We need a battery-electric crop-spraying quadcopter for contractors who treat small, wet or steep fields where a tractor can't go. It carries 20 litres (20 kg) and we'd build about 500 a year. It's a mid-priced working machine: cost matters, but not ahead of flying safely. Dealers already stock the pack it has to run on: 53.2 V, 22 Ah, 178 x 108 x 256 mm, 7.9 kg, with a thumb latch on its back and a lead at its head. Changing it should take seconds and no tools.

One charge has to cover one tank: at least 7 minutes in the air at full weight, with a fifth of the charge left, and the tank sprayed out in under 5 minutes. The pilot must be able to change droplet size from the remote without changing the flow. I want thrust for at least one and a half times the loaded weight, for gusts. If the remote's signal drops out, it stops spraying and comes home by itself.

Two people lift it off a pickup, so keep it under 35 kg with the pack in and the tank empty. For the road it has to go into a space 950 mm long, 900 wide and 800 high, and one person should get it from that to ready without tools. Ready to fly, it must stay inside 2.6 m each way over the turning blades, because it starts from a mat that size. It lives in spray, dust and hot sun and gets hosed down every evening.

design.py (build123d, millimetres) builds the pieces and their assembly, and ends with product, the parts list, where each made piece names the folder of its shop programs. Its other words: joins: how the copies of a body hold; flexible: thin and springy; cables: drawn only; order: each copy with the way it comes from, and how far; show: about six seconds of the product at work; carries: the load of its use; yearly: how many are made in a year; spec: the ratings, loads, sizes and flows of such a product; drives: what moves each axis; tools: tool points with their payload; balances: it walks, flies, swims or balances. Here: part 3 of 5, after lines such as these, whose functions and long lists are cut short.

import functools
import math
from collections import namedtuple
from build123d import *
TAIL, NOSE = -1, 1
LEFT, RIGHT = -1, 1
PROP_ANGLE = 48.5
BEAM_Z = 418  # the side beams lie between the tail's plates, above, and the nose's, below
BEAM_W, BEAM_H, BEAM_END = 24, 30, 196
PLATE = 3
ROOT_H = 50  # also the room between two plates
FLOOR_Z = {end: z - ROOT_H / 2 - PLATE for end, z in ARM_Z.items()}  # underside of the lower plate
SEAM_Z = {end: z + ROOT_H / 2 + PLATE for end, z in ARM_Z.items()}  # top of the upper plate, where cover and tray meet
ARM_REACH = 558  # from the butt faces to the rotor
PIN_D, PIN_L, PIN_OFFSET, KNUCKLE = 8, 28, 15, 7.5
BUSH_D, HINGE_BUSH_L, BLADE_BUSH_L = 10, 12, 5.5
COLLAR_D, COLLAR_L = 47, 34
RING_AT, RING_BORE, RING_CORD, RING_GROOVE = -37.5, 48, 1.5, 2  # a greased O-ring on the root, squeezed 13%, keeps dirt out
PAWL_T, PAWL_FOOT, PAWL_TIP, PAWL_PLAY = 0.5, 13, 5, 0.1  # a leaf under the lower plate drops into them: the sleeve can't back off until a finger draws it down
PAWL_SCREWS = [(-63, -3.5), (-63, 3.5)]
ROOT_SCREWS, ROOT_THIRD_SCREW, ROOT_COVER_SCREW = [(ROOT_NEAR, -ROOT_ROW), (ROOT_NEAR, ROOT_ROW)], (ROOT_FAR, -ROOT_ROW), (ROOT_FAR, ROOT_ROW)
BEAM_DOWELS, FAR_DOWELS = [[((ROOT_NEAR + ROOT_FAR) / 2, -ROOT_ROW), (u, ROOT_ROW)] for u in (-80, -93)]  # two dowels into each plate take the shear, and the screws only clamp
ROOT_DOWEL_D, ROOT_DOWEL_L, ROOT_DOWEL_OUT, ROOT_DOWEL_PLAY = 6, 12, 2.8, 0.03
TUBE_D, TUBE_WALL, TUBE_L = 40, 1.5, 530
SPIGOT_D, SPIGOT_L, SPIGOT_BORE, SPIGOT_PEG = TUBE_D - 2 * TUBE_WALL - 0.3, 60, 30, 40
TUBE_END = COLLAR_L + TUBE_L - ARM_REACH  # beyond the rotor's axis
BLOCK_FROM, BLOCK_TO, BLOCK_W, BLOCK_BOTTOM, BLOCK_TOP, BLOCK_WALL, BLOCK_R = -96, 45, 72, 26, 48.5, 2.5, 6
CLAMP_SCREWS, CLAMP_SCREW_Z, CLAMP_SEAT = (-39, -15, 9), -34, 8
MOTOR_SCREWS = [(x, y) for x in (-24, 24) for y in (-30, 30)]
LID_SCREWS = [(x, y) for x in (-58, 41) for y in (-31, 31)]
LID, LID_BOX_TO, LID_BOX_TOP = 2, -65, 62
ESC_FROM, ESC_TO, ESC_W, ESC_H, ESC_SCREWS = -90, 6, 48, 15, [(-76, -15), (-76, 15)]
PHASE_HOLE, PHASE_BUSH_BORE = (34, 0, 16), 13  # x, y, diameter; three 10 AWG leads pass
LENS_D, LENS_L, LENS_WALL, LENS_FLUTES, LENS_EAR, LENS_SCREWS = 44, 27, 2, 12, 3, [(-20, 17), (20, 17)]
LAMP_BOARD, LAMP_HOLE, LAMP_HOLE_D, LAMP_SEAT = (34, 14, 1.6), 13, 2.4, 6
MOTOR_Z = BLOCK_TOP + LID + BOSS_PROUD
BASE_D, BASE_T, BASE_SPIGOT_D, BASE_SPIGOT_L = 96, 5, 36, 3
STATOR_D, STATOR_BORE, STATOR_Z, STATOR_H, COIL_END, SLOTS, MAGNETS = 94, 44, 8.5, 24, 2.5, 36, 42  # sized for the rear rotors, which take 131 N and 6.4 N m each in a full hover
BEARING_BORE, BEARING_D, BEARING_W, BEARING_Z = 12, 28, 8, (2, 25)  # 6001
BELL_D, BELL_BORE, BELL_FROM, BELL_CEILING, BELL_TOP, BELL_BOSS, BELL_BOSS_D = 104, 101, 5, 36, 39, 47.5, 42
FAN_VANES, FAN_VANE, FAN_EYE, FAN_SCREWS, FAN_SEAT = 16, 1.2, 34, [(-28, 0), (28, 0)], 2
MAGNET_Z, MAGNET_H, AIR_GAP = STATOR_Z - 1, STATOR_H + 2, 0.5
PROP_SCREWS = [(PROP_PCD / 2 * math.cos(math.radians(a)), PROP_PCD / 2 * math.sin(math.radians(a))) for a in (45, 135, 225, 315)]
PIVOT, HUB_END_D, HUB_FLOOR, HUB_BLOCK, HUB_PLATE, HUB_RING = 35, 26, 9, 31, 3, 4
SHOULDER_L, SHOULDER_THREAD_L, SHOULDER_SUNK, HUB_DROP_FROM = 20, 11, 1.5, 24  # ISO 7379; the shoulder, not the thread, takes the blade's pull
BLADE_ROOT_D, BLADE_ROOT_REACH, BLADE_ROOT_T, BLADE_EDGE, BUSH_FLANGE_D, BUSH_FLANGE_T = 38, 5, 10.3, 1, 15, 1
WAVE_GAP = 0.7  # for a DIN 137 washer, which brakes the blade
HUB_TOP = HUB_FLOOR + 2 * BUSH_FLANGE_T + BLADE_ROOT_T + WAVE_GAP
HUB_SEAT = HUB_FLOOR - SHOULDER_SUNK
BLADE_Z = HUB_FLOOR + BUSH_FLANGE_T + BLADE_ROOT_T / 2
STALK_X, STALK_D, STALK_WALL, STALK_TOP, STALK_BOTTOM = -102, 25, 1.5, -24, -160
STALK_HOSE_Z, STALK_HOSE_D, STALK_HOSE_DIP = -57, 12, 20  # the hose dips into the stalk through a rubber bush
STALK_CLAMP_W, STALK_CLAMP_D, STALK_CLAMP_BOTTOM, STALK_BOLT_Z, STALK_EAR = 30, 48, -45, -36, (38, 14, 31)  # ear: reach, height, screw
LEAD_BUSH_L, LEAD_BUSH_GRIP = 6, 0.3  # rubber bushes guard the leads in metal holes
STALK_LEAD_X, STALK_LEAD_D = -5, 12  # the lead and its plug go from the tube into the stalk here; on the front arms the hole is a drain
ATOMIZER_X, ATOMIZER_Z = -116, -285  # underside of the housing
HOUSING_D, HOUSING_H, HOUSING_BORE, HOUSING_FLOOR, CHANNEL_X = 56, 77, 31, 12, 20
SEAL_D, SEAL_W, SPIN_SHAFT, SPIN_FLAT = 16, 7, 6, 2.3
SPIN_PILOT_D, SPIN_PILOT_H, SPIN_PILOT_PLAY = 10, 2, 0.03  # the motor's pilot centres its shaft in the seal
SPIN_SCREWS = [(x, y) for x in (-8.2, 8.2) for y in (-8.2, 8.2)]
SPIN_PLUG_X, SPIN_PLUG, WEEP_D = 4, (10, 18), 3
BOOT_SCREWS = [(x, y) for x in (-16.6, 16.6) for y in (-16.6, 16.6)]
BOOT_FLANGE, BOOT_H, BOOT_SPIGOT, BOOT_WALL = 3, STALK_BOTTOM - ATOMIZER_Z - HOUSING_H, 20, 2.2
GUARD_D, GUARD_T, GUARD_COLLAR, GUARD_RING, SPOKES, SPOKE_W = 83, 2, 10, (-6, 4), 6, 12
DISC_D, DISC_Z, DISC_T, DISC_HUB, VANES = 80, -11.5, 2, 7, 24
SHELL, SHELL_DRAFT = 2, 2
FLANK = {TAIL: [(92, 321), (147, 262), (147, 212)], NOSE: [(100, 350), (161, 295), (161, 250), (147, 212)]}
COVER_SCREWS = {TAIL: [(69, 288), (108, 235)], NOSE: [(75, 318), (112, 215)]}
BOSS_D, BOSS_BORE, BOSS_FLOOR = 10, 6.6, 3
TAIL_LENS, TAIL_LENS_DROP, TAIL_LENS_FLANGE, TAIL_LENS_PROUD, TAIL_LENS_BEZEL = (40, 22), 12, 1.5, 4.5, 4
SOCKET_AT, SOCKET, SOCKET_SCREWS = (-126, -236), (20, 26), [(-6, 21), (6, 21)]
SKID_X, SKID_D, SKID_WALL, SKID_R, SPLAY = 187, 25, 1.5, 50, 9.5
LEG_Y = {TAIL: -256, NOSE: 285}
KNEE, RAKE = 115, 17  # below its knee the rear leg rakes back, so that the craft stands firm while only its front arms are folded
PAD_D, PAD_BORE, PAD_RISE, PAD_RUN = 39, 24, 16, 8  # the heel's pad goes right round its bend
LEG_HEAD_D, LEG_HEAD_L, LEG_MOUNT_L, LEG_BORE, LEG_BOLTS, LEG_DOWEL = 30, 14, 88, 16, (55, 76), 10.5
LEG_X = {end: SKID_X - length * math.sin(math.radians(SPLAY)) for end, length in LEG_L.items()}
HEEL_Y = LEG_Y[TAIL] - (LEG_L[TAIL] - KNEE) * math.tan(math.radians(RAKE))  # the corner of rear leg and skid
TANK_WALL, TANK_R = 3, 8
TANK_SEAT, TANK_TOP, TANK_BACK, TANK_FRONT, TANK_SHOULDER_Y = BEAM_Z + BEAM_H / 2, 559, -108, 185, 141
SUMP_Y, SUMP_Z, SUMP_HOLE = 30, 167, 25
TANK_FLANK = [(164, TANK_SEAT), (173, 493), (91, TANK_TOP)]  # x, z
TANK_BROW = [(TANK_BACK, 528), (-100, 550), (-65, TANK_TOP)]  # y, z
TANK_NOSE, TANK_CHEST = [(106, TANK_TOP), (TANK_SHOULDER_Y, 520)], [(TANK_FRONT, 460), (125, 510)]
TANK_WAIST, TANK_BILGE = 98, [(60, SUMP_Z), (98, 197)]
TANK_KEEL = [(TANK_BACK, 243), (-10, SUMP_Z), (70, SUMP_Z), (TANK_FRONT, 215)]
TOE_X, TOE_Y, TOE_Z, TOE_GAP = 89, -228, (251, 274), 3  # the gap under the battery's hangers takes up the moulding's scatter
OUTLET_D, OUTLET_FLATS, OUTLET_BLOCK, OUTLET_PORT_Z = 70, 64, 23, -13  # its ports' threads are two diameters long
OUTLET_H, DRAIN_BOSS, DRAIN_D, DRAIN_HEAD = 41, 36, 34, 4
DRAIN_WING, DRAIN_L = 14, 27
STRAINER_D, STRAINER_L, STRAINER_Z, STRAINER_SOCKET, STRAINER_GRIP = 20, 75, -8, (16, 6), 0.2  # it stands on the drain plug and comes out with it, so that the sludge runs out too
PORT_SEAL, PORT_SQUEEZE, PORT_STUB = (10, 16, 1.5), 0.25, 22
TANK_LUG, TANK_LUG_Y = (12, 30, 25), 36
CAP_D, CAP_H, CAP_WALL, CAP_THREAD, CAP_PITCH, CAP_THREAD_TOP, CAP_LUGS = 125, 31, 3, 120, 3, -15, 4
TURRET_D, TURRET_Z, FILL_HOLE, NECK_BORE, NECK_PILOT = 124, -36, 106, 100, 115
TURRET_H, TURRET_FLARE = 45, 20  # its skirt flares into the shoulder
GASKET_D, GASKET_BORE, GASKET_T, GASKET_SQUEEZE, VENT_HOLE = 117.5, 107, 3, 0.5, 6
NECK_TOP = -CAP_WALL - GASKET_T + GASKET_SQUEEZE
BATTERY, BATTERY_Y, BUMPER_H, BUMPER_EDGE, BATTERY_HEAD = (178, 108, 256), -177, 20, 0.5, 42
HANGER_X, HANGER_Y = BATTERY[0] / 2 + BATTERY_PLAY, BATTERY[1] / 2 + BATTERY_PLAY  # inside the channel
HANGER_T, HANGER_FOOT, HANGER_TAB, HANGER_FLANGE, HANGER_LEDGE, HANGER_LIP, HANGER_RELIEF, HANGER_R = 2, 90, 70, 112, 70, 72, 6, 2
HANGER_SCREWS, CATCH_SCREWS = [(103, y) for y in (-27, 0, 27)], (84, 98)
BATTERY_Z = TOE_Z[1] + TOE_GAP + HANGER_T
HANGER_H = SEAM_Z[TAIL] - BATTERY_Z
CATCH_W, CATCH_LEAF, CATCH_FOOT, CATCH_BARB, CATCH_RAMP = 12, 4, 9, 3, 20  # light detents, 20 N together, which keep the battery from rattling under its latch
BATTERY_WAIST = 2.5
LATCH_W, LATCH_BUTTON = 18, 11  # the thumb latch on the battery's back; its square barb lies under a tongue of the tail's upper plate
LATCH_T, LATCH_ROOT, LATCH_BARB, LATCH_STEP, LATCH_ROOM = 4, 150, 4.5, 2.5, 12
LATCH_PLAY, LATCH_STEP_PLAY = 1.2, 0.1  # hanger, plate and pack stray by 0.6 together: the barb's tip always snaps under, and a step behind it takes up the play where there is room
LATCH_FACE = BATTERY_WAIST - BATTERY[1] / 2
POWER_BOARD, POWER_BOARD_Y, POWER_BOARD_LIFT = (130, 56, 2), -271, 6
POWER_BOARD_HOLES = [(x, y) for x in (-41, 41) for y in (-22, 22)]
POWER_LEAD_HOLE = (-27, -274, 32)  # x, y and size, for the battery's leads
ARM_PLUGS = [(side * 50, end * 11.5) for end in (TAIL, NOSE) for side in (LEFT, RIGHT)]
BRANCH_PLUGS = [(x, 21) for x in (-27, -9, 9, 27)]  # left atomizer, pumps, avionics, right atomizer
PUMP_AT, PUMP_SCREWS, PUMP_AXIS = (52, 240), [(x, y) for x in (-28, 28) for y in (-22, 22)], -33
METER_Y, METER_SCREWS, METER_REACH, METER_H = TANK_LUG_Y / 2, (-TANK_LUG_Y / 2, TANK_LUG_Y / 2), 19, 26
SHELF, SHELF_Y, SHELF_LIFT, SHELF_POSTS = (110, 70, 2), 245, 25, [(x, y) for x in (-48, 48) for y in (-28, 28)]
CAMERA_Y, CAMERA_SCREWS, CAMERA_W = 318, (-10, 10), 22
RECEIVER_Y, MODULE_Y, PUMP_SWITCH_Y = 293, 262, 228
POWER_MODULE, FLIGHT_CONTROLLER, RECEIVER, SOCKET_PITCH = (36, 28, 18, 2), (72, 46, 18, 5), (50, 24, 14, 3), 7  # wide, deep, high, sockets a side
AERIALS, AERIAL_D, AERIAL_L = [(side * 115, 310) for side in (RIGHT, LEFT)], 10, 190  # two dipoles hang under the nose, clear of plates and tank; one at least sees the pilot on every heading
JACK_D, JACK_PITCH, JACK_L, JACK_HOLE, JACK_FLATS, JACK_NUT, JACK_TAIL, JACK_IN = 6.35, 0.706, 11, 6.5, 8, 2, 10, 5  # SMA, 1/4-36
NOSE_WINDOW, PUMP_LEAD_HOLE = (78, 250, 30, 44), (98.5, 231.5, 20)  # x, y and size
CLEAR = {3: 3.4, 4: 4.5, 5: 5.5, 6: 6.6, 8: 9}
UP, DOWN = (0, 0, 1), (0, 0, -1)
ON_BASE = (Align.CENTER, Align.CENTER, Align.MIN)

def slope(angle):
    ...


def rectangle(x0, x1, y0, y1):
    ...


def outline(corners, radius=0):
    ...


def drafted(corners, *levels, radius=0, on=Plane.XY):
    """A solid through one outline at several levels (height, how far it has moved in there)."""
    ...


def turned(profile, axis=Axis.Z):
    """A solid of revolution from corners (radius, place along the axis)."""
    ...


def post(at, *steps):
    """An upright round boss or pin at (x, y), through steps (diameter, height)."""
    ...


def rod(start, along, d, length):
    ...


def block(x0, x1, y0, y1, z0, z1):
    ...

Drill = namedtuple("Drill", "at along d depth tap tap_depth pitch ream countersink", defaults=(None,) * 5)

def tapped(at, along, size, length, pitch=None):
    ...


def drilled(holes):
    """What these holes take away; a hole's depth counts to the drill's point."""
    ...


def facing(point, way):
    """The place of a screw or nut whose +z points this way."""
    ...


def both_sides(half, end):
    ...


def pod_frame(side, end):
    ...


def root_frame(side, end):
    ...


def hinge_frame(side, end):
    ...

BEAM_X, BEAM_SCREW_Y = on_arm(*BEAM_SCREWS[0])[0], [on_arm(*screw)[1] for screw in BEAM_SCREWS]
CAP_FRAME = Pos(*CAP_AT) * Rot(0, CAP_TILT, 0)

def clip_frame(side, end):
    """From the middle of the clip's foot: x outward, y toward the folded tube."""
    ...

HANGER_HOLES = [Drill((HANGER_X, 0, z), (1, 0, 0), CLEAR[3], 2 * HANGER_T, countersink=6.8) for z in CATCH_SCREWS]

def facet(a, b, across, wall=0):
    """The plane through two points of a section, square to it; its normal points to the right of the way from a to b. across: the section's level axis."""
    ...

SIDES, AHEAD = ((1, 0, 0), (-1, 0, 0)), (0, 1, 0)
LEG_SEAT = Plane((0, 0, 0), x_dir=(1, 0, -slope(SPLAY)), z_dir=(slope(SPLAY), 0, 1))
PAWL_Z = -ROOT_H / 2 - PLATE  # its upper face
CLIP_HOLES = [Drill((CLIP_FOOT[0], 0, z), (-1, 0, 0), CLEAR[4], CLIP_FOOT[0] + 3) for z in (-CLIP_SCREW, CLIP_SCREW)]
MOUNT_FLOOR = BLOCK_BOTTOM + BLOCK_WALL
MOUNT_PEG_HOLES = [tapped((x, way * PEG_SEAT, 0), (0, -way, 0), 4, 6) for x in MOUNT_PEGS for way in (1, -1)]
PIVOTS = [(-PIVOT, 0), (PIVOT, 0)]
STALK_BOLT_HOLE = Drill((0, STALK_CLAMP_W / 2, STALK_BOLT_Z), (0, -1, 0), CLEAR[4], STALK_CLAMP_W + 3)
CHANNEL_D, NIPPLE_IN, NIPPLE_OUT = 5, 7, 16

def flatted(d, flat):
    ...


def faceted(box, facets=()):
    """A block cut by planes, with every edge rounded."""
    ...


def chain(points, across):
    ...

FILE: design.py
@functools.cache
def tank_form():
    """Wide shoulders that rest on the beams, a waist between them, a toe under the battery, and the filler's turret."""
    roof = [plane for across in SIDES for plane in chain(TANK_FLANK, across)] + chain([(-y, z) for y, z in TANK_BROW], (0, -1, 0)) + chain(TANK_NOSE[::-1], AHEAD)
    keel = [plane for across in SIDES for plane in chain(TANK_BILGE, across)] + [facet(*TANK_KEEL[:2], AHEAD), facet(*TANK_KEEL[2:], AHEAD), facet(*TANK_CHEST, AHEAD)]
    wide = TANK_FLANK[1][0] + 1
    with BuildPart() as turret:
        add(post((0, 0), (TURRET_D + 2 * TURRET_H * slope(TURRET_FLARE), TURRET_Z - TURRET_H), (TURRET_D, TURRET_Z)))
        fillet(turret.edges().group_by(Axis.Z)[-1], TANK_R - 2)
    with BuildPart() as form:
        add(faceted((-wide, wide, TANK_BACK, TANK_SHOULDER_Y, TANK_SEAT, TANK_TOP), roof))
        add(faceted((-TANK_WAIST, TANK_WAIST, TANK_BACK, TANK_FRONT, SUMP_Z, TANK_CHEST[1][1]), keel))
        add(faceted((-TOE_X, TOE_X, TOE_Y, TANK_BACK + 30, *TOE_Z)))
        add(CAP_FRAME * turret.part)
    return form.part


SUMP_DRILL = Drill((0, SUMP_Y, SUMP_Z), UP, SUMP_HOLE, TANK_WALL + 10)


def make_tank():
    with BuildPart() as tank:
        add(tank_form())
        offset(amount=-TANK_WALL, kind=Kind.ARC, mode=Mode.SUBTRACT)
        add(CAP_FRAME * rod((0, 0, TURRET_Z + 1), DOWN, FILL_HOLE, TANK_WALL + 2), mode=Mode.SUBTRACT)
        add(drilled([SUMP_DRILL]), mode=Mode.SUBTRACT)
    return tank.part


TANK_LUG_HOLE = Drill((TANK_LUG[0], 0, BEAM_Z - TANK_SEAT), (-1, 0, 0), CLEAR[5], TANK_LUG[0] + 3)


def make_tank_lug():
    """Welded under a shoulder, in a jig that stands for the beams, and screwed to the beam's outer face."""
    thick, wide, high = TANK_LUG
    with BuildPart() as lug:
        Box(thick, wide, high, align=(Align.MIN, Align.CENTER, Align.MAX))
        add(drilled([TANK_LUG_HOLE]), mode=Mode.SUBTRACT)
    return lug.part


CAP_BORE = CAP_THREAD - 1.083 * CAP_PITCH  # over the thread's crests
CAP_RELIEF = 5
NECK_THREAD = (CAP_THREAD_TOP - 1, 3 - CAP_H)
NECK_PROFILE = [(NECK_BORE / 2, TURRET_Z - TANK_WALL), (FILL_HOLE / 2 - 0.7, TURRET_Z - TANK_WALL), (FILL_HOLE / 2 - 0.2, TURRET_Z - TANK_WALL + 0.5), (FILL_HOLE / 2 - 0.2, TURRET_Z), (CAP_THREAD / 2, TURRET_Z),
                (CAP_THREAD / 2, NECK_THREAD[1] - CAP_RELIEF), (NECK_PILOT / 2, NECK_THREAD[1] - CAP_RELIEF), (NECK_PILOT / 2, NECK_THREAD[1]), (CAP_THREAD / 2, NECK_THREAD[1]),
                (CAP_THREAD / 2, NECK_THREAD[0] - 2), (CAP_THREAD / 2 - 2, NECK_THREAD[0]), (NECK_PILOT / 2, NECK_THREAD[0]), (NECK_PILOT / 2, NECK_TOP - 0.5), (NECK_PILOT / 2 - 0.5, NECK_TOP),
                (NECK_BORE / 2 + 0.5, NECK_TOP), (NECK_BORE / 2, NECK_TOP - 0.5)]


def make_filler_neck():
    """Turned and spin-welded to the tank, not moulded with it"""
    with BuildPart() as neck:
        add(turned(NECK_PROFILE))
    return neck.part


@functools.cache
def cap_moulding():
    r = CAP_D / 2
    with BuildPart() as cap:
        add(post((0, 0), (CAP_D, -CAP_H), (CAP_D - 0.7, -2), (CAP_D - 4, 0)))
        add(turned([(31, 0), (31.3, 1.5), (33.2, 1.5), (33.5, 0)]))
        with PolarLocations(0, CAP_LUGS, 40):  # grips on the top, each with a pad down the side
            add(drafted(rectangle(r - 23, r - 3, -3, 3), (0, 0), (7, 1), radius=1.5))
            add(drafted(rectangle(r - 3, r + 0.8, -12, 12), (-CAP_H, 0), (-3, 0.4)))
        add(post((0, 0), (CAP_BORE - 0.2, -CAP_H), (CAP_BORE - 0.8, -CAP_WALL)), mode=Mode.SUBTRACT)
        add(rod((0, 0, 0), DOWN, VENT_HOLE, CAP_WALL), mode=Mode.SUBTRACT)
    return cap.part


def make_filler_cap():
    with BuildPart() as cap:
        add(cap_moulding())
        add(post((0, 0), (CAP_THREAD, -CAP_H), (CAP_THREAD, CAP_THREAD_TOP), (CAP_THREAD + 0.4, CAP_THREAD_TOP), (CAP_THREAD + 0.4, CAP_THREAD_TOP + CAP_RELIEF)), mode=Mode.SUBTRACT)
    return cap.part


def make_cap_gasket():
    with BuildPart() as gasket:
        with BuildSketch():
            Circle(GASKET_D / 2)
            Circle(GASKET_BORE / 2, mode=Mode.SUBTRACT)
        extrude(amount=GASKET_T)
    return gasket.part


DRAIN_THREAD, DRAIN_PITCH, DRAIN_THREAD_L, DRAIN_RUN_OUT, DRAIN_SEAL = 24, 2, 20, 3, (29.2, 1.6)
CHAMBER_D, OUTLET_BORE = DRAIN_THREAD - 1.083 * DRAIN_PITCH, STRAINER_D + 0.2  # the ports open into the chamber, under the strainer's foot
OUTLET_PROFILE = [(OUTLET_BORE / 2, TANK_WALL), (SUMP_HOLE / 2 - 0.7, TANK_WALL), (SUMP_HOLE / 2 - 0.2, TANK_WALL - 0.5), (SUMP_HOLE / 2 - 0.2, 0), (OUTLET_D / 2, 0), (OUTLET_D / 2, -OUTLET_BLOCK),
                  (DRAIN_BOSS / 2 + 2, -OUTLET_BLOCK), (DRAIN_BOSS / 2, -OUTLET_BLOCK - 2), (DRAIN_BOSS / 2, 0.5 - OUTLET_H), (DRAIN_BOSS / 2 - 0.5, -OUTLET_H),
                  (DRAIN_SEAL[0] / 2, -OUTLET_H), (DRAIN_SEAL[0] / 2, DRAIN_SEAL[1] - OUTLET_H), (DRAIN_THREAD / 2 + 0.2, DRAIN_SEAL[1] - OUTLET_H), (DRAIN_THREAD / 2 + 0.2, DRAIN_RUN_OUT + 1 - OUTLET_H),
                  (DRAIN_THREAD / 2, DRAIN_RUN_OUT + 1 - OUTLET_H), (DRAIN_THREAD / 2, DRAIN_THREAD_L + 2 - OUTLET_H), (CHAMBER_D / 2, DRAIN_THREAD_L + 2 - OUTLET_H), (CHAMBER_D / 2, STRAINER_Z), (OUTLET_BORE / 2, STRAINER_Z + 1.5)]
OUTLET_PORTS = [tapped((x * OUTLET_FLATS / 2, y * OUTLET_FLATS / 2, OUTLET_PORT_Z), (-x, -y, 0), 10, PORT_STUB + 2.5, pitch=1) for x, y in ((-1, 0), (1, 0), (0, 1))]  # two pumps and the level probe
OUTLET_FLANGE = 3
STEM_D, STEM_TOP, STEM_BORE = STRAINER_SOCKET[0] + STRAINER_GRIP, OUTLET_H + STRAINER_Z + STRAINER_SOCKET[1], 12
DRAIN_PROFILE = [(0, STEM_TOP), (STEM_D / 2 - 0.5, STEM_TOP), (STEM_D / 2, STEM_TOP - 0.5), (STEM_D / 2, DRAIN_THREAD_L), (DRAIN_THREAD / 2 - 1.3, DRAIN_THREAD_L), (DRAIN_THREAD / 2, DRAIN_THREAD_L - 1.3),
                 (DRAIN_THREAD / 2, 0), (DRAIN_D / 2, 0), (DRAIN_D / 2, 3 - DRAIN_L), (DRAIN_D / 2 - 3, -DRAIN_L), (0, -DRAIN_L)]
DRAIN_HOLES = [Drill((0, 0, STEM_TOP), DOWN, STEM_BORE, STEM_TOP - DRAIN_THREAD_L + 2), Drill((STEM_D / 2, 0, OUTLET_H + OUTLET_PORT_Z), (-1, 0, 0), 8, STEM_D + 4)]


def make_sump_outlet():
    with BuildPart() as outlet:
        add(turned(OUTLET_PROFILE))
        with BuildSketch(Plane.XY.offset(-OUTLET_FLANGE)):
            Circle(OUTLET_D)
            Rectangle(OUTLET_FLATS, OUTLET_FLATS, mode=Mode.SUBTRACT)
        extrude(amount=-OUTLET_H, mode=Mode.SUBTRACT)
        add(drilled(OUTLET_PORTS), mode=Mode.SUBTRACT)
    return outlet.part


def make_drain_plug():
    """It is turned by its wing. The strained liquid comes down its hollow stem, and leaves sideways for the ports."""
    with BuildPart() as plug:
        add(turned(DRAIN_PROFILE))
        add([block(x, x + DRAIN_D, -DRAIN_D, DRAIN_D, -DRAIN_L, -DRAIN_HEAD) for x in (DRAIN_WING / 2, -DRAIN_WING / 2 - DRAIN_D)], mode=Mode.SUBTRACT)
        add(drilled(DRAIN_HOLES), mode=Mode.SUBTRACT)
    return plug.part


# ==== Bought parts

def screw(size, length, head, socket):
    """head: its profile from the bearing face up."""
    tip = min(0.12 * size, 0.6)
    with BuildPart() as part:
        add(turned([(0, -length), (size / 2 - tip, -length), (size / 2, tip - length), (size / 2, 0), *head, (0, head[-1][1])]))
        with BuildSketch(Plane.XY.offset(head[-1][1])):
            RegularPolygon(socket / 2, 6, major_radius=False)
        extrude(amount=-0.58 * head[-1][1], mode=Mode.SUBTRACT)
    return part.part


def button_screw(size, length):
    d, high, socket = {3: (5.7, 1.65, 2), 4: (7.6, 2.2, 2.5), 5: (9.5, 2.75, 3), 6: (10.5, 3.3, 4), 8: (14, 4.4, 5)}[size]
    return screw(size, length, [(d / 2, 0), (d / 2, 0.15 * high), (0.4 * d, 0.62 * high), (0.22 * d, high)], socket)


def cap_screw(size, length):
    d, socket = {3: (5.5, 2.5), 4: (7, 3), 5: (8.5, 4)}[size]
    return screw(size, length, [(d / 2, 0), (d / 2, 0.9 * size), (0.45 * d, size)], socket)


def countersunk_screw(size, length):
    r = 1.12 * size
    with BuildPart() as part:
        add(turned([(0, -length), (0.4 * size, -length), (size / 2, 0.1 * size - length), (size / 2, size / 2 - r), (r, 0), (0, 0)]))
        with BuildSketch():
            RegularPolygon(size / 3, 6, major_radius=False)
        extrude(amount=-0.37 * size, mode=Mode.SUBTRACT)
    return part.part


def tapping_screw(size, length):
    r, high = 0.95 * size, 0.83 * size
    with BuildPart() as part:
        add(turned([(0, -length), (0.1 * size, -length), (size / 2, 0.8 * size - length), (size / 2, 0), (r, 0), (r, 0.58 * high), (0.65 * r, high), (0, high)]))
        with Locations(Pos(0, 0, high), Pos(0, 0, high) * Rot(0, 0, 90)):
            Box(r, 0.2 * r, high, mode=Mode.SUBTRACT)
    return part.part


def lock_nut(size, flats, body, high):
    with BuildPart() as nut:
        with BuildSketch():
            RegularPolygon(flats / 2, 6, major_radius=False)
        extrude(amount=body)
        add(post((0, 0), (0.94 * flats, body), (0.8 * flats, high)))
        Cylinder(size / 2, 3 * high, mode=Mode.SUBTRACT)
    return nut.part


def ring(inside, outside, high, edge=0):
    with BuildPart() as part:
        Cylinder(outside / 2, high, align=ON_BASE)
        if edge:
            chamfer(part.edges().filter_by(GeomType.CIRCLE), edge)
        if inside:
            Cylinder(inside / 2, high, align=ON_BASE, mode=Mode.SUBTRACT)
    return part.part


def make_set_screw():
    with BuildPart() as part:
        add(post((0, 0), (3.8, -5), (5, -4.4), (5, 0)))
        with BuildSketch():
            RegularPolygon(1.25, 6, major_radius=False)
        extrude(amount=-2, mode=Mode.SUBTRACT)
    return part.part


def make_blade_bush():
    """The flange's underside lies at z = 0."""
    bore, foot = PIN_D / 2 + 0.02, BUSH_FLANGE_T - BLADE_BUSH_L
    with BuildPart() as part:
        add(turned([(bore, foot), (BUSH_D / 2 - 0.2, foot), (BUSH_D / 2, foot + 0.6), (BUSH_D / 2, 0), (BUSH_FLANGE_D / 2, 0), (BUSH_FLANGE_D / 2, BUSH_FLANGE_T), (bore, BUSH_FLANGE_T)]))
    return part.part


def make_blade_screw():
    shoulder, thread_l = SHOULDER_L, SHOULDER_THREAD_L
    with BuildPart() as part:
        add(post((0, 0), (4.8, -thread_l), (6, 0.6 - thread_l), (6, -2.6), (4.58, -2.6), (4.58, 0), (PIN_D, 0), (PIN_D, shoulder), (13, shoulder), (13, shoulder + 5), (12, shoulder + 5.5)))
        with BuildSketch(Plane.XY.offset(shoulder + 5.5)):
            RegularPolygon(2, 6, major_radius=False)
        extrude(amount=-3.3, mode=Mode.SUBTRACT)
    return part.part


def circlip(groove, thick, width, lug, gap, way):
    """way: 1 on a shaft, -1 in a bore."""
    r = groove / 2
    with BuildPart() as clip:
        with BuildSketch():
            Circle(r + max(way, 0) * width)
            Circle(r + min(way, 0) * width, mode=Mode.SUBTRACT)
            with Locations((0, -r - way * lug / 2)):
                Rectangle(gap + 6, lug)
            Circle(r, mode=Mode.SUBTRACT if way > 0 else Mode.INTERSECT)
            Rectangle(gap, groove, align=(Align.CENTER, Align.MAX), mode=Mode.SUBTRACT)
        extrude(amount=thick)
    return clip.part


def standoff(high, tapped_depth):
    with BuildPart() as part:
        with BuildSketch():
            RegularPolygon(2.75, 6, major_radius=False)
        extrude(amount=high)
        add(rod((0, 0, 0), DOWN, 3, PLATE))
        add(rod((0, 0, high), DOWN, 3, tapped_depth), mode=Mode.SUBTRACT)
    return part.part


def make_stator():
    with BuildPart() as stator:
        add(ring(STATOR_BORE, STATOR_BORE + 14, STATOR_H))
        with BuildSketch():
            with PolarLocations((STATOR_D + STATOR_BORE) / 4, SLOTS):
                Rectangle((STATOR_D - STATOR_BORE) / 2 - 0.2, 3)
        extrude(amount=STATOR_H)
        with BuildSketch(Plane.XY.offset(-COIL_END)):  # the coils
            with PolarLocations(STATOR_D / 2 - 9.5, SLOTS):
                Rectangle(14, 5)
        extrude(amount=STATOR_H + 2 * COIL_END)
    return stator.part


def make_magnet_ring():
    with BuildPart() as rotor:
        add(ring(BELL_BORE - 3, BELL_BORE - 0.04, MAGNET_H))
        with BuildSketch(Plane.XY.offset((MAGNET_H - STATOR_H) / 2)):
            with PolarLocations(STATOR_D / 2 + AIR_GAP + 1, MAGNETS):
                Rectangle(2, 5.5)
        extrude(amount=STATOR_H)
    return rotor.part


def make_speed_controller():
    with BuildPart() as unit:
        add(block(ESC_FROM, ESC_TO, -ESC_W / 2, ESC_W / 2, 0, ESC_H))
        fillet(unit.edges().filter_by(Axis.Z), 3)
        add([rod((ESC_FROM + 11, y, ESC_H), UP, 13, 13) for y in (-15, 0, 15)])
        add([rod((x, y, 0), UP, 3, 7) for x, y in ESC_SCREWS], mode=Mode.SUBTRACT)
    return unit.part


SPIN_MOTOR_D, SPIN_MOTOR_L, SPIN_END = HOUSING_BORE - 1, 52, DISC_Z + 0.3 - HOUSING_FLOOR


def make_spin_motor():
    with BuildPart() as motor:
        add(ring(0, SPIN_MOTOR_D, SPIN_MOTOR_L, 0.6))
        add(rod((0, 0, 0), DOWN, SPIN_PILOT_D - SPIN_PILOT_PLAY, SPIN_PILOT_H))
        chamfer(motor.edges().group_by(Axis.Z)[0], 0.6)
        add([rod((0, 0, 14), DOWN, SPIN_SHAFT + 0.06, 14 + SPIN_PILOT_H)] + [rod((x, y, 0), UP, 3, 7) for x, y in SPIN_SCREWS], mode=Mode.SUBTRACT)
        add(Pos(SPIN_PLUG_X, 0, SPIN_MOTOR_L) * spin_plug_nose(), mode=Mode.SUBTRACT)
    return motor.part


def spin_plug_nose():
    """A flat keys it."""
    return Solid.extrude(flatted(7, 2.8).face(), (0, 0, -6))


def make_spin_plug():
    with BuildPart() as plug:
        add([ring(0, *SPIN_PLUG, 0.8), spin_plug_nose()])
    return plug.part


def make_spin_shaft():
    with BuildPart() as shaft:
        add(rod((0, 0, 14), DOWN, SPIN_SHAFT, 14 - SPIN_END))
        add(block(SPIN_FLAT, SPIN_SHAFT, -SPIN_SHAFT, SPIN_SHAFT, SPIN_END, DISC_Z + DISC_HUB - HOUSING_FLOOR), mode=Mode.SUBTRACT)
        add(rod((0, 0, SPIN_END), UP, 3, 9), mode=Mode.SUBTRACT)
    return shaft.part


PUMP_PORTS, PUMP_PORT_Z, PUMP_BELL = [(-11, -15), (11, -15)], -70, 36  # inlet, outlet


def make_pump():
    """It hangs from z = 0, with its head toward the tank."""
    with BuildPart() as pump:
        with BuildSketch():
            RectangleRounded(66, 56, 5)
            with Locations(*PUMP_SCREWS):
                Circle(CLEAR[3] / 2, mode=Mode.SUBTRACT)
        extrude(amount=-3)
        with BuildSketch(Plane.XZ):
            with Locations((0, -30)):
                RectangleRounded(46, 56, 6)
        extrude(amount=32)
        add(rod((0, 0, PUMP_AXIS), AHEAD, 44, PUMP_BELL - 0.5))
        add([rod((x, y, PUMP_PORT_Z), UP, 6.5, 13) for x, y in PUMP_PORTS])
        add([rod((x, y, PUMP_PORT_Z), UP, 4.5, 24) for x, y in PUMP_PORTS] + [rod((PUMP_PORTS[0][0], PUMP_PORTS[0][1], PUMP_PORT_Z + 22), (1, 0, 0), 4, 22)], mode=Mode.SUBTRACT)
        add(rod((0, PUMP_BELL, PUMP_AXIS), (0, -1, 0), 6.06, 14), mode=Mode.SUBTRACT)
    return pump.part


def make_pump_rotor():
    with BuildPart() as rotor:
        add(post((0, 0), (6, -14), (6, 0), (44, 0), (44, 14), (38, 17)))
        with Locations((0, 0, 17)):
            with PolarLocations(13, 5):
                Cylinder(3.5, 4, mode=Mode.SUBTRACT)
    return rotor.part


METER_L = 70


def make_flowmeter():
    """The liquid enters at +y. Its two lugs are as high as its body, so that it can be fixed either way up."""
    with BuildPart() as meter:
        with BuildSketch():
            Rectangle(22, 44)
            with Locations(*[(METER_REACH / 2, y) for y in METER_SCREWS]):
                SlotCenterToCenter(METER_REACH, 8)
            with Locations(*[(METER_REACH, y) for y in METER_SCREWS]):
                Circle(CLEAR[3] / 2, mode=Mode.SUBTRACT)
        extrude(amount=METER_H / 2, both=True)
        add(rod((0, -METER_L / 2, 0), AHEAD, 6.5, METER_L))
        add(rod((0, -METER_L / 2, 0), AHEAD, 4.5, METER_L), mode=Mode.SUBTRACT)
    return meter.part


VALVE_SOCKET, VALVE_L = 11, 43


def make_drip_valve():
    """From the mouth of its push-in socket to the tip of its spigot."""
    with BuildPart() as valve:
        add(post((0, 0), (12, 0), (14, 1), (14, 28), (6.5, 31), (6.5, VALVE_L)))
        add([rod((0, 0, 0), UP, 6.46, VALVE_SOCKET), rod((0, 0, 0), UP, 4.5, VALVE_L)], mode=Mode.SUBTRACT)
    return valve.part


def fitting(size, stub, flats, steps, bore):
    """A hexagon on a threaded stub, with a barb or a probe's body on it."""
    with BuildPart() as part:
        with BuildSketch():
            RegularPolygon(flats / 2, 6, major_radius=False, rotation=30)
        extrude(amount=steps[0][1])
        add(post((0, 0), (size - 1, -stub), (size, 0.5 - stub), (size, 0), *steps))
        if bore:
            Cylinder(bore / 2, 60, mode=Mode.SUBTRACT)
    return part.part


BARB_L = 22


def barbs(start, end):
    return [(6, start), (6, end - 10), (7, end - 10), (6, end - 5), (7, end - 5), (5.6, end)]


def make_hose_barb():
    return fitting(10, PORT_STUB, PORT_SEAL[1], barbs(5, BARB_L), 4.2)


def make_level_probe():
    return fitting(10, PORT_STUB, PORT_SEAL[1], [(11, 5), (11, BARB_L)], 0)


def make_hose_nipple():
    return fitting(6, NIPPLE_IN, 8, barbs(3, NIPPLE_OUT), 3.6)


def grommet(hole):
    """Its flange lies on z = 0."""
    with BuildPart() as part:
        add(post((0, 0), (hole - 0.6, -LEAD_BUSH_L), (hole + LEAD_BUSH_GRIP, 1 - LEAD_BUSH_L), (hole + LEAD_BUSH_GRIP, 0), (hole + 5, 0), (hole + 5, 1.2), (hole + 3.4, 2)))
        add(rod((0, 0, 2), DOWN, hole - 5, LEAD_BUSH_L + 2), mode=Mode.SUBTRACT)
    return part.part


def make_hose_bush():
    """Drawn as it sits: its flange lies round the stalk, and the hose holds its bore aslant."""
    wall, dip = (STALK_D - STALK_WALL) / 2, Vector(1, 0, 0).rotate(Axis.Y, -STALK_HOSE_DIP)
    with BuildPart() as bush:
        add(rod((0, 0, 0), (1, 0, 0), STALK_HOSE_D + 4, STALK_D) - rod((0, 0, -STALK_D), UP, STALK_D, 2 * STALK_D))
        add(rod((wall - 3.5, 0, 0), (1, 0, 0), STALK_HOSE_D + LEAD_BUSH_GRIP, STALK_D))
        Cylinder(STALK_D / 2 + 1.5, STALK_D, mode=Mode.INTERSECT)
        add(rod(Vector(wall, 0, 0) - dip * 10, dip, HOSE, 20), mode=Mode.SUBTRACT)
    return bush.part


def strainer(top, bottom, high, rim, rim_t):
    """A mesh basket, drawn as its frame."""
    with BuildPart() as part:
        add(turned([(0, -high), (bottom / 2, -high), (top / 2, 0), (rim / 2, 0), (rim / 2, rim_t), (top / 2 - 1.2, rim_t), (bottom / 2 - 1.2, 1.2 - high), (0, 1.2 - high)]))
        with Locations((0, 0, -0.42 * high)):
            with PolarLocations(top / 2, 8):
                Box(0.3 * top, 0.2 * bottom, 0.6 * high, mode=Mode.SUBTRACT)
    return part.part


def make_sump_strainer():
    """A mesh thimble, drawn as its frame; its foot is pushed on the drain plug's stem."""
    (bore, foot), r = STRAINER_SOCKET, STRAINER_D / 2
    with BuildPart() as part:
        add(turned([(bore / 2, 0), (r, 0), (r, foot), (r - 0.8, foot + 1), (r - 0.8, STRAINER_L - 1), (r - 1.8, STRAINER_L), (0, STRAINER_L), (0, STRAINER_L - 1.2), (bore / 2, STRAINER_L - 1.2)]))
        with PolarLocations(0, 6):
            add(block(r - 4, r, -3.2, 3.2, TANK_WALL - STRAINER_Z, STRAINER_L - 4), mode=Mode.SUBTRACT)
    return part.part


def make_vent_valve():
    with BuildPart() as valve:
        add(post((0, 0), (VENT_HOLE - 1, -CAP_WALL - 3), (VENT_HOLE + 1.5, -CAP_WALL), (VENT_HOLE + 0.4, -CAP_WALL), (VENT_HOLE + 0.4, 0), (20, 0), (20, 3), (16, 5)))
        add(rod((0, 0, 5), DOWN, 9, 2), mode=Mode.SUBTRACT)
        add(rod((0, 0, 5), DOWN, 2.5, 12), mode=Mode.SUBTRACT)
    return valve.part


SPOUT = (-134, -20, 245)  # where the lead leaves the battery


def make_battery_latch():
    """A springy leaf on the battery's back, with a barb of two square steps half way up and the button at its top."""
    back, barb, step, top = LATCH_FACE + LATCH_T, HANGER_H - PLATE - LATCH_PLAY, HANGER_H - PLATE - LATCH_STEP_PLAY, BATTERY[2] + 1
    with BuildPart() as latch:
        with BuildSketch(Plane.YZ):
            add(outline([(back, LATCH_ROOT - 18), (back, top), (LATCH_FACE - 2, top), (LATCH_FACE - 2, top - LATCH_BUTTON), (LATCH_FACE, top - LATCH_BUTTON - 2),
                         (LATCH_FACE, step), (LATCH_FACE - LATCH_STEP, step), (LATCH_FACE - LATCH_STEP, barb),
                         (LATCH_FACE - LATCH_BARB, barb), (LATCH_FACE - LATCH_BARB, barb - 2), (LATCH_FACE, barb - 2 - LATCH_BARB / slope(CATCH_RAMP)), (LATCH_FACE, LATCH_ROOT - 10)]))
        extrude(amount=LATCH_W / 2, both=True)
    return latch.part


def make_battery():
    (wide, deep, high), skin = BATTERY, 9

    def band(z0, z1, inset=0):
        x, y, c = wide / 2 - inset, deep / 2 - inset / 2, 8
        return drafted(both_sides([(x - c, y), (x, y - c), (x, c - y), (x - c, -y)], 1), (z0, 1.5), (z0 + 1.5, 0), (z1 - BUMPER_EDGE, 0), (z1, BUMPER_EDGE))

    with BuildPart() as battery:
        add([band(0, BUMPER_H), band(BUMPER_H - 2, high - BATTERY_HEAD + 2, skin - 1), band(high - BATTERY_HEAD, high)])
        for way in (1, -1):  # sunk panels with a slanted rib, and the waists of bumper and head
            face = Plane((0, way * (deep / 2 - skin / 2 + 0.5), 0), x_dir=(-way, 0, 0), z_dir=(0, way, 0))
            with BuildSketch(face):
                add(outline([(-66, 42), (15, 42), (23, 35), (31, 42), (66, 42), (66, 205), (-66, 205)]))
                add(outline([(-58, 42), (-52, 42), (66, 160), (66, 166)]), mode=Mode.SUBTRACT)
            extrude(amount=-2.5, mode=Mode.SUBTRACT)
            add([block(-62, 62, way * deep / 2 - BATTERY_WAIST, way * deep / 2 + BATTERY_WAIST, z0, z1) for z0, z1 in ((0, BUMPER_H), (high - BATTERY_HEAD, high))], mode=Mode.SUBTRACT)
        add(block(-62, 62, -19, 19, high - 12, high), mode=Mode.SUBTRACT)
        with BuildSketch(Plane.XZ):  # the carrying strap
            with BuildLine():
                ThreePointArc((-76, high), (0, high + 10), (76, high))
            trace(line_width=5)
        extrude(amount=13, both=True)
        add([block(-51, 51, -47, -24, high - 1.5, high), block(-51, 51, 30, 47, high - 1.5, high)], mode=Mode.SUBTRACT)
        add([rod((x, -29.5, high - 1.5), UP, 5, 1) for x in range(-35, 40, 10)])
        add(block(-LATCH_W / 2 - 1, LATCH_W / 2 + 1, -deep / 2, LATCH_FACE + LATCH_T + LATCH_ROOM, LATCH_ROOT, high), mode=Mode.SUBTRACT)
        add(make_battery_latch(), mode=Mode.SUBTRACT)
        add(block(-76, -58, 4, 24, high, high + 8))  # the strap's buckle
        add(block(SPOUT[0], -wide / 2 + 5, SPOUT[1] - 14, SPOUT[1] + 14, SPOUT[2] - 9, high))
    return battery.part


SOCKET_H, PLUG_H = 22, 14
PLUG_NOSE, PLUG_PINS, PLUG_PIN = (22.6, 14, 12), (-5.5, 5.5), (7, 10)
DATA_PINS, DATA_PIN = [(x, y) for x in (-4.6, 4.6) for y in (-1.2, 1.2)], (1.2, 6)  # the pack's CAN


def plug_nose():
    """It hangs from z = 0. Two cut corners key it, and its two power sleeves and four signal sleeves lie deep inside."""
    sleeves = [rod((0, y, 0), UP, *PLUG_PIN) for y in PLUG_PINS] + [rod((x, y, 0), UP, *DATA_PIN) for x, y in DATA_PINS]
    return Pos(0, 0, -PLUG_NOSE[2]) * (Rot(0, 0, 90) * keyed_plug(*PLUG_NOSE) - sleeves)


def make_battery_socket():
    """The craft's side, which is dead when the battery is out, has the pins; they stand in a shroud."""
    with BuildPart() as socket:
        with BuildSketch():
            RectangleRounded(*SOCKET, 3)
        extrude(amount=SOCKET_H)
        add(block(-SOCKET[0] / 2, SOCKET[0] / 2, 0, SOCKET_SCREWS[0][1] + 4, 0, 3))
        add([rod((x, y, 0), UP, CLEAR[3], 3) for x, y in SOCKET_SCREWS] + [Pos(0, 0, SOCKET_H) * plug_nose()], mode=Mode.SUBTRACT)
    return socket.part


def make_battery_plug():
    with BuildPart() as plug:
        with BuildSketch():
            RectangleRounded(*SOCKET, 3)
        extrude(amount=PLUG_H)
        chamfer(plug.edges().group_by(Axis.Z)[-1], 1.5)
        add(plug_nose())
    return plug.part


ARM_PLUG, BRANCH_PLUG_H = (21, 10, 35), 16


def keyed_plug(wide, high, length):
    """A mated pair, along z; two cut corners key it."""
    with BuildPart() as plug:
        c = 0.3 * high
        extrude(outline([(-wide / 2, -high / 2), (wide / 2 - c, -high / 2), (wide / 2, c - high / 2), (wide / 2, high / 2 - c), (wide / 2 - c, high / 2), (-wide / 2, high / 2)]), amount=length, dir=UP)
    return plug.part


def module(wide, deep, high, sockets):
    """A potted or cased unit with a row of keyed sockets along its left and its right side."""
    with BuildPart() as unit:
        Box(wide, deep, high, align=ON_BASE)
        fillet(unit.edges().filter_by(Axis.Z), 4)
        chamfer(unit.edges().group_by(Axis.Z)[-1], 1)
        with Locations((0, 0, high / 2)):
            with GridLocations(wide, SOCKET_PITCH, 2, sockets):
                Box(3, 5, 5)
    return unit.part


def make_camera():
    """It hangs from z = 0 and looks along +y."""
    with BuildPart() as camera:
        add([block(-16, 16, -14, 14, -29, 0), block(-CAMERA_W / 2, CAMERA_W / 2, 14, 33, -26, -0.5), rod((0, 33, -14), AHEAD, 18, 5)])
        add([rod((0, 38, -14), (0, -1, 0), 13, 1.5)] + [rod((x, 0, 0), DOWN, 3, 7) for x in CAMERA_SCREWS], mode=Mode.SUBTRACT)
    return camera.part


def jack_hexagon():
    with BuildPart() as hexagon:
        with BuildSketch():
            RegularPolygon(JACK_FLATS / 2, 6, major_radius=False)
        extrude(amount=JACK_NUT)
    return hexagon.part


def make_aerial_jack():
    """Its hexagon lies on z = 0, and the coaxial lead is crimped in its tail."""
    with BuildPart() as jack:
        add([jack_hexagon(), post((0, 0), (JACK_D - 0.8, -JACK_L), (JACK_D, 0.4 - JACK_L), (JACK_D, 0), (4, 0), (4, JACK_TAIL))])
    return jack.part


def make_jack_nut():
    with BuildPart() as nut:
        add(jack_hexagon())
        Cylinder(JACK_D / 2, JACK_NUT, align=ON_BASE, mode=Mode.SUBTRACT)
    return nut.part


def make_aerial():
    """From its coupling to its tip, in which the dipole lies."""
    with BuildPart() as aerial:
        add(post((0, 0), (AERIAL_D, 0), (AERIAL_D, 30), (AERIAL_D - 1.5, 34), (AERIAL_D - 2, AERIAL_L)))
        fillet(aerial.edges().group_by(Axis.Z)[-1], 3)
        Cylinder(JACK_D / 2, JACK_IN, align=ON_BASE, mode=Mode.SUBTRACT)
    return aerial.part


def o_ring(bore, cord):
    with BuildPart() as seal:
        Torus((bore + cord) / 2, cord / 2)
    return seal.part


# ==== Where every copy stands

ARMS = {"rear left": (LEFT, TAIL), "rear right": (RIGHT, TAIL), "front left": (LEFT, NOSE), "front right": (RIGHT, NOSE)}
BOTH = (LEFT, RIGHT)
FLIP = Rot(180, 0, 0)
PODS = [pod_frame(*arm) for arm in ARMS.values()]
ROOTS = [root_frame(*arm) for arm in ARMS.values()]
HINGES = [hinge_frame(*arm) for arm in ARMS.values()]
PAWLS = [pod * Pos(-ARM_REACH, 0, 0) for pod in PODS]
MOTORS = [pod * Pos(0, 0, MOTOR_Z) for pod in PODS]
HUBS = [Pos(motor.position) * Pos(0, 0, BELL_BOSS) * Rot(0, 0, -side * end * PROP_ANGLE) for motor, (side, end) in zip(MOTORS, ARMS.values())]
BELLS = [hub * Pos(0, 0, -BELL_BOSS) for hub in HUBS]
BLADES = [hub * Rot(0, 0, turn) * Pos(PIVOT, 0, BLADE_Z) for hub in HUBS for turn in (0, 180)]
LENSES = [pod * Plane.YZ.offset(BLOCK_TO).location for pod in PODS]
TAIL_LAMP = Pos(0, TAIL * FLANK[TAIL][0][1], SEAM_Z[TAIL]) * Rot(90 + SHELL_DRAFT, 0, 0) * Pos(0, -TAIL_LENS_DROP, -SHELL)
LAMPS = [lens * Pos(0, 0, LAMP_SEAT - LAMP_BOARD[2]) for lens in LENSES] + [TAIL_LAMP * Pos(0, 0, -LAMP_SEAT - LAMP_BOARD[2])]
STALKS = [pod * Pos(STALK_X, 0, 0) for pod in PODS[:2]]
ATOMIZERS = [pod * Pos(ATOMIZER_X, 0, ATOMIZER_Z) for pod in PODS[:2]]
TURNED_TO = {RIGHT: Location(), LEFT: Rot(0, 0, 180)}

LEGS = [Pos(side * LEG_X[end], LEG_Y[end], FLOOR_Z[end]) * TURNED_TO[side] * Rot(0, -SPLAY, 0) for side, end in ARMS.values()]
SKIDS = [Pos(side * SKID_X, 0, PAD_D / 2) * Rot(0, -side * SPLAY, 0) for side in BOTH]
HANGERS = [Pos(0, BATTERY_Y, BATTERY_Z) * TURNED_TO[side] for side in BOTH]
CLIPS = [clip_frame(*arm) for arm in ARMS.values()]
BOARD = Pos(0, POWER_BOARD_Y, FLOOR_Z[TAIL] + PLATE + POWER_BOARD_LIFT)
BOARD_TOP = BOARD * Pos(0, 0, POWER_BOARD[2])
PUMPS = [Pos(side * PUMP_AT[0], PUMP_AT[1], FLOOR_Z[NOSE]) for side in BOTH]
METER_X, METER_Z, VALVE_Y = BEAM_X - METER_REACH, BEAM_Z - BEAM_H / 2 - METER_H / 2, METER_Y - METER_L / 2 + VALVE_SOCKET
METERS = [Pos(side * METER_X, METER_Y, METER_Z) * Rot(0, 180 if side == LEFT else 0, 0) for side in BOTH]  # the left one is rolled about its flow, so that both inlets face the pumps
LUGS = [Pos(side * (BEAM_X + BEAM_W / 2), end * TANK_LUG_Y, TANK_SEAT) * TURNED_TO[side] for side, end in ARMS.values()]
SUMP = Pos(0, SUMP_Y, SUMP_Z)
PORT_SEAT = PORT_SEAL[2] - PORT_SQUEEZE
PORTS = [SUMP * facing(port.at, -Vector(port.along)) * Pos(0, 0, PORT_SEAT) for port in OUTLET_PORTS]
SOCKET_PLACE = Pos(*SOCKET_AT, SEAM_Z[TAIL])
SHELF_PLACE = Pos(0, SHELF_Y, SEAM_Z[NOSE] + SHELF_LIFT)
CAMERA = Pos(0, CAMERA_Y, SEAM_Z[NOSE] - PLATE)


def on_each(frames, *places):
    return [frame * place for frame in frames for place in places]


def spots(points, z, flipped=False):
    return [Pos(x, y, z) * FLIP if flipped else Pos(x, y, z) for x, y in points]


def root_screws(on_beams, points):
    """Heads on the plates that lie on the beams, or on the others."""
    return [root * facing((u, v, way * (ROOT_H / 2 + PLATE)), (0, 0, way)) for root, (side, _) in zip(ROOTS, ARMS.values()) for way in [-side if on_beams else side] for u, v in points]


PLACES = {
    "Tail upper plate": [Pos(0, 0, SEAM_Z[TAIL] - PLATE)],
    "Tail lower plate": [Pos(0, 0, FLOOR_Z[TAIL])],
    "Nose upper plate": [Pos(0, 0, SEAM_Z[NOSE] - PLATE)],
    "Nose lower plate": [Pos(0, 0, FLOOR_Z[NOSE])],
    "Side beam": [Pos(side * BEAM_X, 0, BEAM_Z) for side in BOTH],
    "Arm root left": ROOTS[0::2],
    "Arm root right": ROOTS[1::2],
    "Root screw": root_screws(True, ROOT_SCREWS) + root_screws(False, [*ROOT_SCREWS, ROOT_THIRD_SCREW]),
    "Beam screw": [facing((side * BEAM_X, end * y, BEAM_Z + end * BEAM_H / 2), (0, 0, end)) for side, end in ARMS.values() for y in BEAM_SCREW_Y],
    "Root dowel": [root * facing((*at, way * (ROOT_H / 2 + ROOT_DOWEL_OUT - ROOT_DOWEL_L)), (0, 0, way)) for root, (side, _) in zip(ROOTS, ARMS.values()) for way, dowels in ((-side, BEAM_DOWELS), (side, FAR_DOWELS)) for at in dowels],
    "Lock pawl": PAWLS,
    "Pawl screw": on_each(PAWLS, *spots(PAWL_SCREWS, PAWL_Z - PAWL_T, True)),
    "Sleeve ring": on_each(ROOTS, facing((RING_AT, 0, 0), (1, 0, 0))),
    "Grommet": spots(both_sides([PUMP_LEAD_HOLE[:2]], NOSE), FLOOR_Z[NOSE] + PLATE),
    "Supply grommet": spots([POWER_LEAD_HOLE[:2]], SEAM_Z[TAIL]),
    "Pillar": [Pos(leg.position) * Pos(0, 0, PLATE) for leg in LEGS],
    "Leg screw": [Pos(leg.position) * Pos(0, 0, ROOT_H + 2 * PLATE) for leg in LEGS],
    "Leg mount": LEGS,
    "Leg dowel": on_each(LEGS, LEG_SEAT.location * Pos(0, LEG_DOWEL, -5.5)),
    "Skid": SKIDS,
    "Skid pad": on_each(SKIDS, Pos(0, HEEL_Y + SKID_R * slope(45 + RAKE / 2), 0)),
    "Front pad": on_each(SKIDS, Pos(0, LEG_Y[NOSE] - SKID_R, 0) * Rot(0, 0, 180)),
    "Leg bolt": on_each(LEGS, *[facing((SKID_D / 2, 0, -z), (1, 0, 0)) for z in LEG_BOLTS]),
    "Leg nut": on_each(LEGS, *[facing((-SKID_D / 2, 0, -z), (-1, 0, 0)) for z in LEG_BOLTS]),
    "Tail deck": [Pos(0, 0, SEAM_Z[TAIL])],
    "Tail tray": [Pos(0, 0, SEAM_Z[TAIL])],
    "Canopy": [Pos(0, 0, SEAM_Z[NOSE])],
    "Nose tray": [Pos(0, 0, SEAM_Z[NOSE])],
    "Cover screw": [p for end in (TAIL, NOSE) for p in spots(both_sides(COVER_SCREWS[end], end), SEAM_Z[end] + BOSS_FLOOR)],
    "Tray screw": [p for end in (TAIL, NOSE) for p in spots(both_sides(COVER_SCREWS[end], end), FLOOR_Z[end] - BOSS_FLOOR, True)],
    "Wing screw": [place * Pos(0, 0, BOSS_FLOOR) for place in root_screws(False, [ROOT_COVER_SCREW])],
    "Tail lens": [TAIL_LAMP],
    "Arm clip": CLIPS,
    "Clip screw": on_each(CLIPS, *[facing(hole.at, (1, 0, 0)) for hole in CLIP_HOLES]),
    "Arm end": HINGES,
    "Hinge bush": on_each(HINGES, Pos(0, PIN_OFFSET, -HINGE_BUSH_L / 2)),
    "Hinge pin": on_each(HINGES, Pos(0, PIN_OFFSET, -PIN_L / 2)),
    "Arm tube left": on_each(PODS[0::2], Pos(TUBE_END - TUBE_L, 0, 0)),
    "Arm tube right": on_each(PODS[1::2], Pos(TUBE_END - TUBE_L, 0, 0)),
    "Tube peg": on_each(HINGES, *[facing((COLLAR_L + SPIGOT_PEG, 0, way * (TUBE_D / 2 - 0.3)), (0, 0, way)) for way in (1, -1)]),
    "Lock sleeve": ROOTS,
    "Motor mount": PODS,
    "Clamp screw": on_each(PODS, *[facing((x, CLAMP_SEAT, CLAMP_SCREW_Z), AHEAD) for x in CLAMP_SCREWS]),
    "Mount peg": on_each(PODS, *[facing(hole.at, -Vector(hole.along)) for hole in MOUNT_PEG_HOLES]),
    "Speed controller": on_each(PODS, Pos(0, 0, MOUNT_FLOOR)),
    "Controller screw": on_each(PODS, *spots(ESC_SCREWS, BLOCK_BOTTOM, True)),
    "Pod lid": on_each(PODS, Pos(0, 0, BLOCK_TOP)),
    "Lid screw": on_each(PODS, *spots(LID_SCREWS, BLOCK_TOP + LID)),
    "Pod lens": LENSES,
    "Lens screw": on_each(LENSES, *spots(LENS_SCREWS, LENS_EAR)),
    "Lamp board": LAMPS,
    "Lamp screw": on_each(LAMPS, *spots([(-LAMP_HOLE, 0), (LAMP_HOLE, 0)], 0, True)),
    "Motor base": MOTORS,
    "Motor screw": on_each(PODS, *spots(MOTOR_SCREWS, BLOCK_BOTTOM, True)),
    "Phase bush": on_each(MOTORS, Pos(*PHASE_HOLE[:2], BASE_T - LEAD_BUSH_L)),
    "Stator": on_each(MOTORS, Pos(0, 0, STATOR_Z)),
    "Bearing outer": on_each(MOTORS, *[Pos(0, 0, z) for z in BEARING_Z]),
    "Bearing inner": on_each(MOTORS, *[Pos(0, 0, z) for z in BEARING_Z]),
    "Bearing spacer": on_each(MOTORS, Pos(0, 0, BEARING_Z[0] + BEARING_W)),
    "Bore circlip": on_each(MOTORS, Pos(0, 0, BEARING_Z[0] - 1.2)),
    "Shaft circlip": on_each(MOTORS, Pos(0, 0, BEARING_Z[0] - 1)),
    "Motor shaft": BELLS,
    "Motor bell": BELLS,
    "Magnet ring": on_each(BELLS, Pos(0, 0, MAGNET_Z)),
    "Fan cover": on_each(BELLS, Pos(0, 0, BELL_TOP)),
    "Fan screw": on_each(BELLS, *spots(FAN_SCREWS, BELL_TOP + FAN_SEAT)),
    "Prop hub": HUBS,
    "Hub plate": on_each(HUBS, Pos(0, 0, HUB_TOP)),
    "Hub screw": on_each(HUBS, *spots(PROP_SCREWS, HUB_TOP + HUB_PLATE)),
    "Blade screw": on_each(HUBS, *spots(PIVOTS[::-1], HUB_SEAT)),
    "Blade washer": on_each(HUBS, *spots(PIVOTS[::-1], HUB_TOP - WAVE_GAP + 0.1)),
    "Blade bush": on_each(BLADES, *[facing((0, 0, way * BLADE_ROOT_T / 2), (0, 0, way)) for way in (-1, 1)]),
    "Blade ccw": BLADES[:2] + BLADES[6:],
    "Blade cw": BLADES[2:6],
    "Stalk clamp": STALKS,
    "Lead bush": on_each(STALKS, Pos(STALK_LEAD_X, 0, STALK_TOP)),
    "Stalk clamp screw": on_each(STALKS, Pos(0, STALK_EAR[2], -STALK_EAR[1] / 2) * FLIP),
    "Stalk": STALKS,
    "Hose bush": on_each(STALKS, Pos(0, 0, STALK_HOSE_Z)),
    "Stalk bolt": on_each(STALKS, facing(STALK_BOLT_HOLE.at, AHEAD)),
    "Stalk nut": on_each(STALKS, facing((0, -STALK_CLAMP_W / 2, STALK_BOLT_Z), (0, -1, 0))),
    "Atomizer cap": on_each(ATOMIZERS, Pos(0, 0, HOUSING_H)),
    "Atomizer cap screw": on_each(ATOMIZERS, *spots(BOOT_SCREWS, HOUSING_H + BOOT_FLANGE)),
    "Atomizer housing": ATOMIZERS,
    "Hose nipple": on_each(ATOMIZERS, Pos(CHANNEL_X, 0, HOUSING_H)),
    "Atomizer motor": on_each(ATOMIZERS, Pos(0, 0, HOUSING_FLOOR)),
    "Atomizer shaft": on_each(ATOMIZERS, Pos(0, 0, HOUSING_FLOOR)),
    "Atomizer plug": on_each(ATOMIZERS, Pos(SPIN_PLUG_X, 0, HOUSING_FLOOR + SPIN_MOTOR_L)),
    "Shaft seal": ATOMIZERS,
    "Disc guard": ATOMIZERS,
    "Guard screw": on_each(ATOMIZERS, *spots(SPIN_SCREWS, -GUARD_T, True)),
    "Spray disc": on_each(ATOMIZERS, Pos(0, 0, DISC_Z)),
    "Disc washer": on_each(ATOMIZERS, Pos(0, 0, DISC_Z - 0.8)),
    "Disc screw": on_each(ATOMIZERS, Pos(0, 0, DISC_Z - 0.8) * FLIP),
    "Tank": [Location()],
    "Tank lug": LUGS,
    "Tank washer": on_each(LUGS, facing(TANK_LUG_HOLE.at, (1, 0, 0))),
    "Tank screw": on_each(LUGS, facing(TANK_LUG_HOLE.at, (1, 0, 0)) * Pos(0, 0, 1)),
    "Filler neck": [CAP_FRAME],
    "Filler basket": [CAP_FRAME * Pos(0, 0, NECK_TOP)],
    "Filler cap": [CAP_FRAME],
    "Cap gasket": [CAP_FRAME * Pos(0, 0, -CAP_WALL - GASKET_T)],
    "Vent valve": [CAP_FRAME],
    "Sump outlet": [SUMP],
    "Sump strainer": [SUMP * Pos(0, 0, STRAINER_Z)],
    "Drain plug": [SUMP * Pos(0, 0, -OUTLET_H)],
    "Drain seal": [SUMP * Pos(0, 0, DRAIN_SEAL[1] / 2 - OUTLET_H)],
    "Port seal": on_each(PORTS, Pos(0, 0, -PORT_SEAT)),
    "Hose barb": PORTS[:2],
    "Level probe": PORTS[2:],
    "Pump": PUMPS,
    "Pump rotor": on_each(PUMPS, facing((0, PUMP_BELL, PUMP_AXIS), AHEAD)),
    "Pump screw": on_each(PUMPS, *spots(PUMP_SCREWS, -3, True)),
    "Flowmeter": METERS,
    "Flowmeter screw": spots([(side * BEAM_X, METER_Y + y) for side in BOTH for y in METER_SCREWS], METER_Z - METER_H / 2, True),
    "Drip valve": [facing((side * METER_X, VALVE_Y, METER_Z), (0, TAIL, 0)) for side in BOTH],
    "Battery hanger": HANGERS,
    "Hanger screw": on_each(HANGERS, *spots(HANGER_SCREWS, HANGER_H + HANGER_T)),
    "Battery catch": on_each(HANGERS, Pos(HANGER_X + HANGER_T, CATCH_W / 2, 0) * Rot(90, 0, 0)),
    "Catch screw": on_each(HANGERS, *[facing(hole.at, (-1, 0, 0)) * Pos(0, 0, -0.04) for hole in HANGER_HOLES]),
    "Battery": [Pos(0, BATTERY_Y, BATTERY_Z)],
    "Battery latch": [Pos(0, BATTERY_Y, BATTERY_Z)],
    "Battery socket": [SOCKET_PLACE],
    "Socket screw": on_each([SOCKET_PLACE], *spots(SOCKET_SCREWS, 3)),
    "Battery plug": [SOCKET_PLACE * Pos(0, 0, SOCKET_H)],
    "Power board": [BOARD],
    "Board spacer": on_each([BOARD], *spots(POWER_BOARD_HOLES, -POWER_BOARD_LIFT)),
    "Board screw": on_each([BOARD_TOP], *spots(POWER_BOARD_HOLES, 0)),
    "Arm plug": on_each([BOARD_TOP], *[Plane((x, y, ARM_PLUG[1] / 2), x_dir=(0, x, 0), z_dir=(x, 0, 0)).location for x, y in ARM_PLUGS]),  # the cut corners lie on the minus side
    "Branch plug": on_each([BOARD_TOP], *spots(BRANCH_PLUGS, 0)),
    "Power module": [Pos(0, MODULE_Y, FLOOR_Z[NOSE] + PLATE)],
    "Pump switch": [Pos(0, PUMP_SWITCH_Y, FLOOR_Z[NOSE] + PLATE)],
    "Flight controller": [Pos(0, SHELF_Y, SEAM_Z[NOSE])],
    "Radio receiver": [Pos(0, RECEIVER_Y, SEAM_Z[NOSE])],
    "Aerial jack": spots(AERIALS, FLOOR_Z[NOSE] + PLATE),
    "Jack nut": spots(AERIALS, FLOOR_Z[NOSE], True),
    "Aerial": spots(AERIALS, FLOOR_Z[NOSE] + PLATE - JACK_L + JACK_IN, True),
    "Shelf": [SHELF_PLACE],
    "Standoff": on_each([SHELF_PLACE], *spots(SHELF_POSTS, -SHELF_LIFT)),
    "Shelf screw": on_each([SHELF_PLACE], *spots(SHELF_POSTS, SHELF[2])),
    "Satellite receiver": [SHELF_PLACE * Pos(0, 0, SHELF[2])],
    "Camera": [CAMERA],
    "Camera screw": on_each([CAMERA], *spots([(x, 0) for x in CAMERA_SCREWS], PLATE)),
}
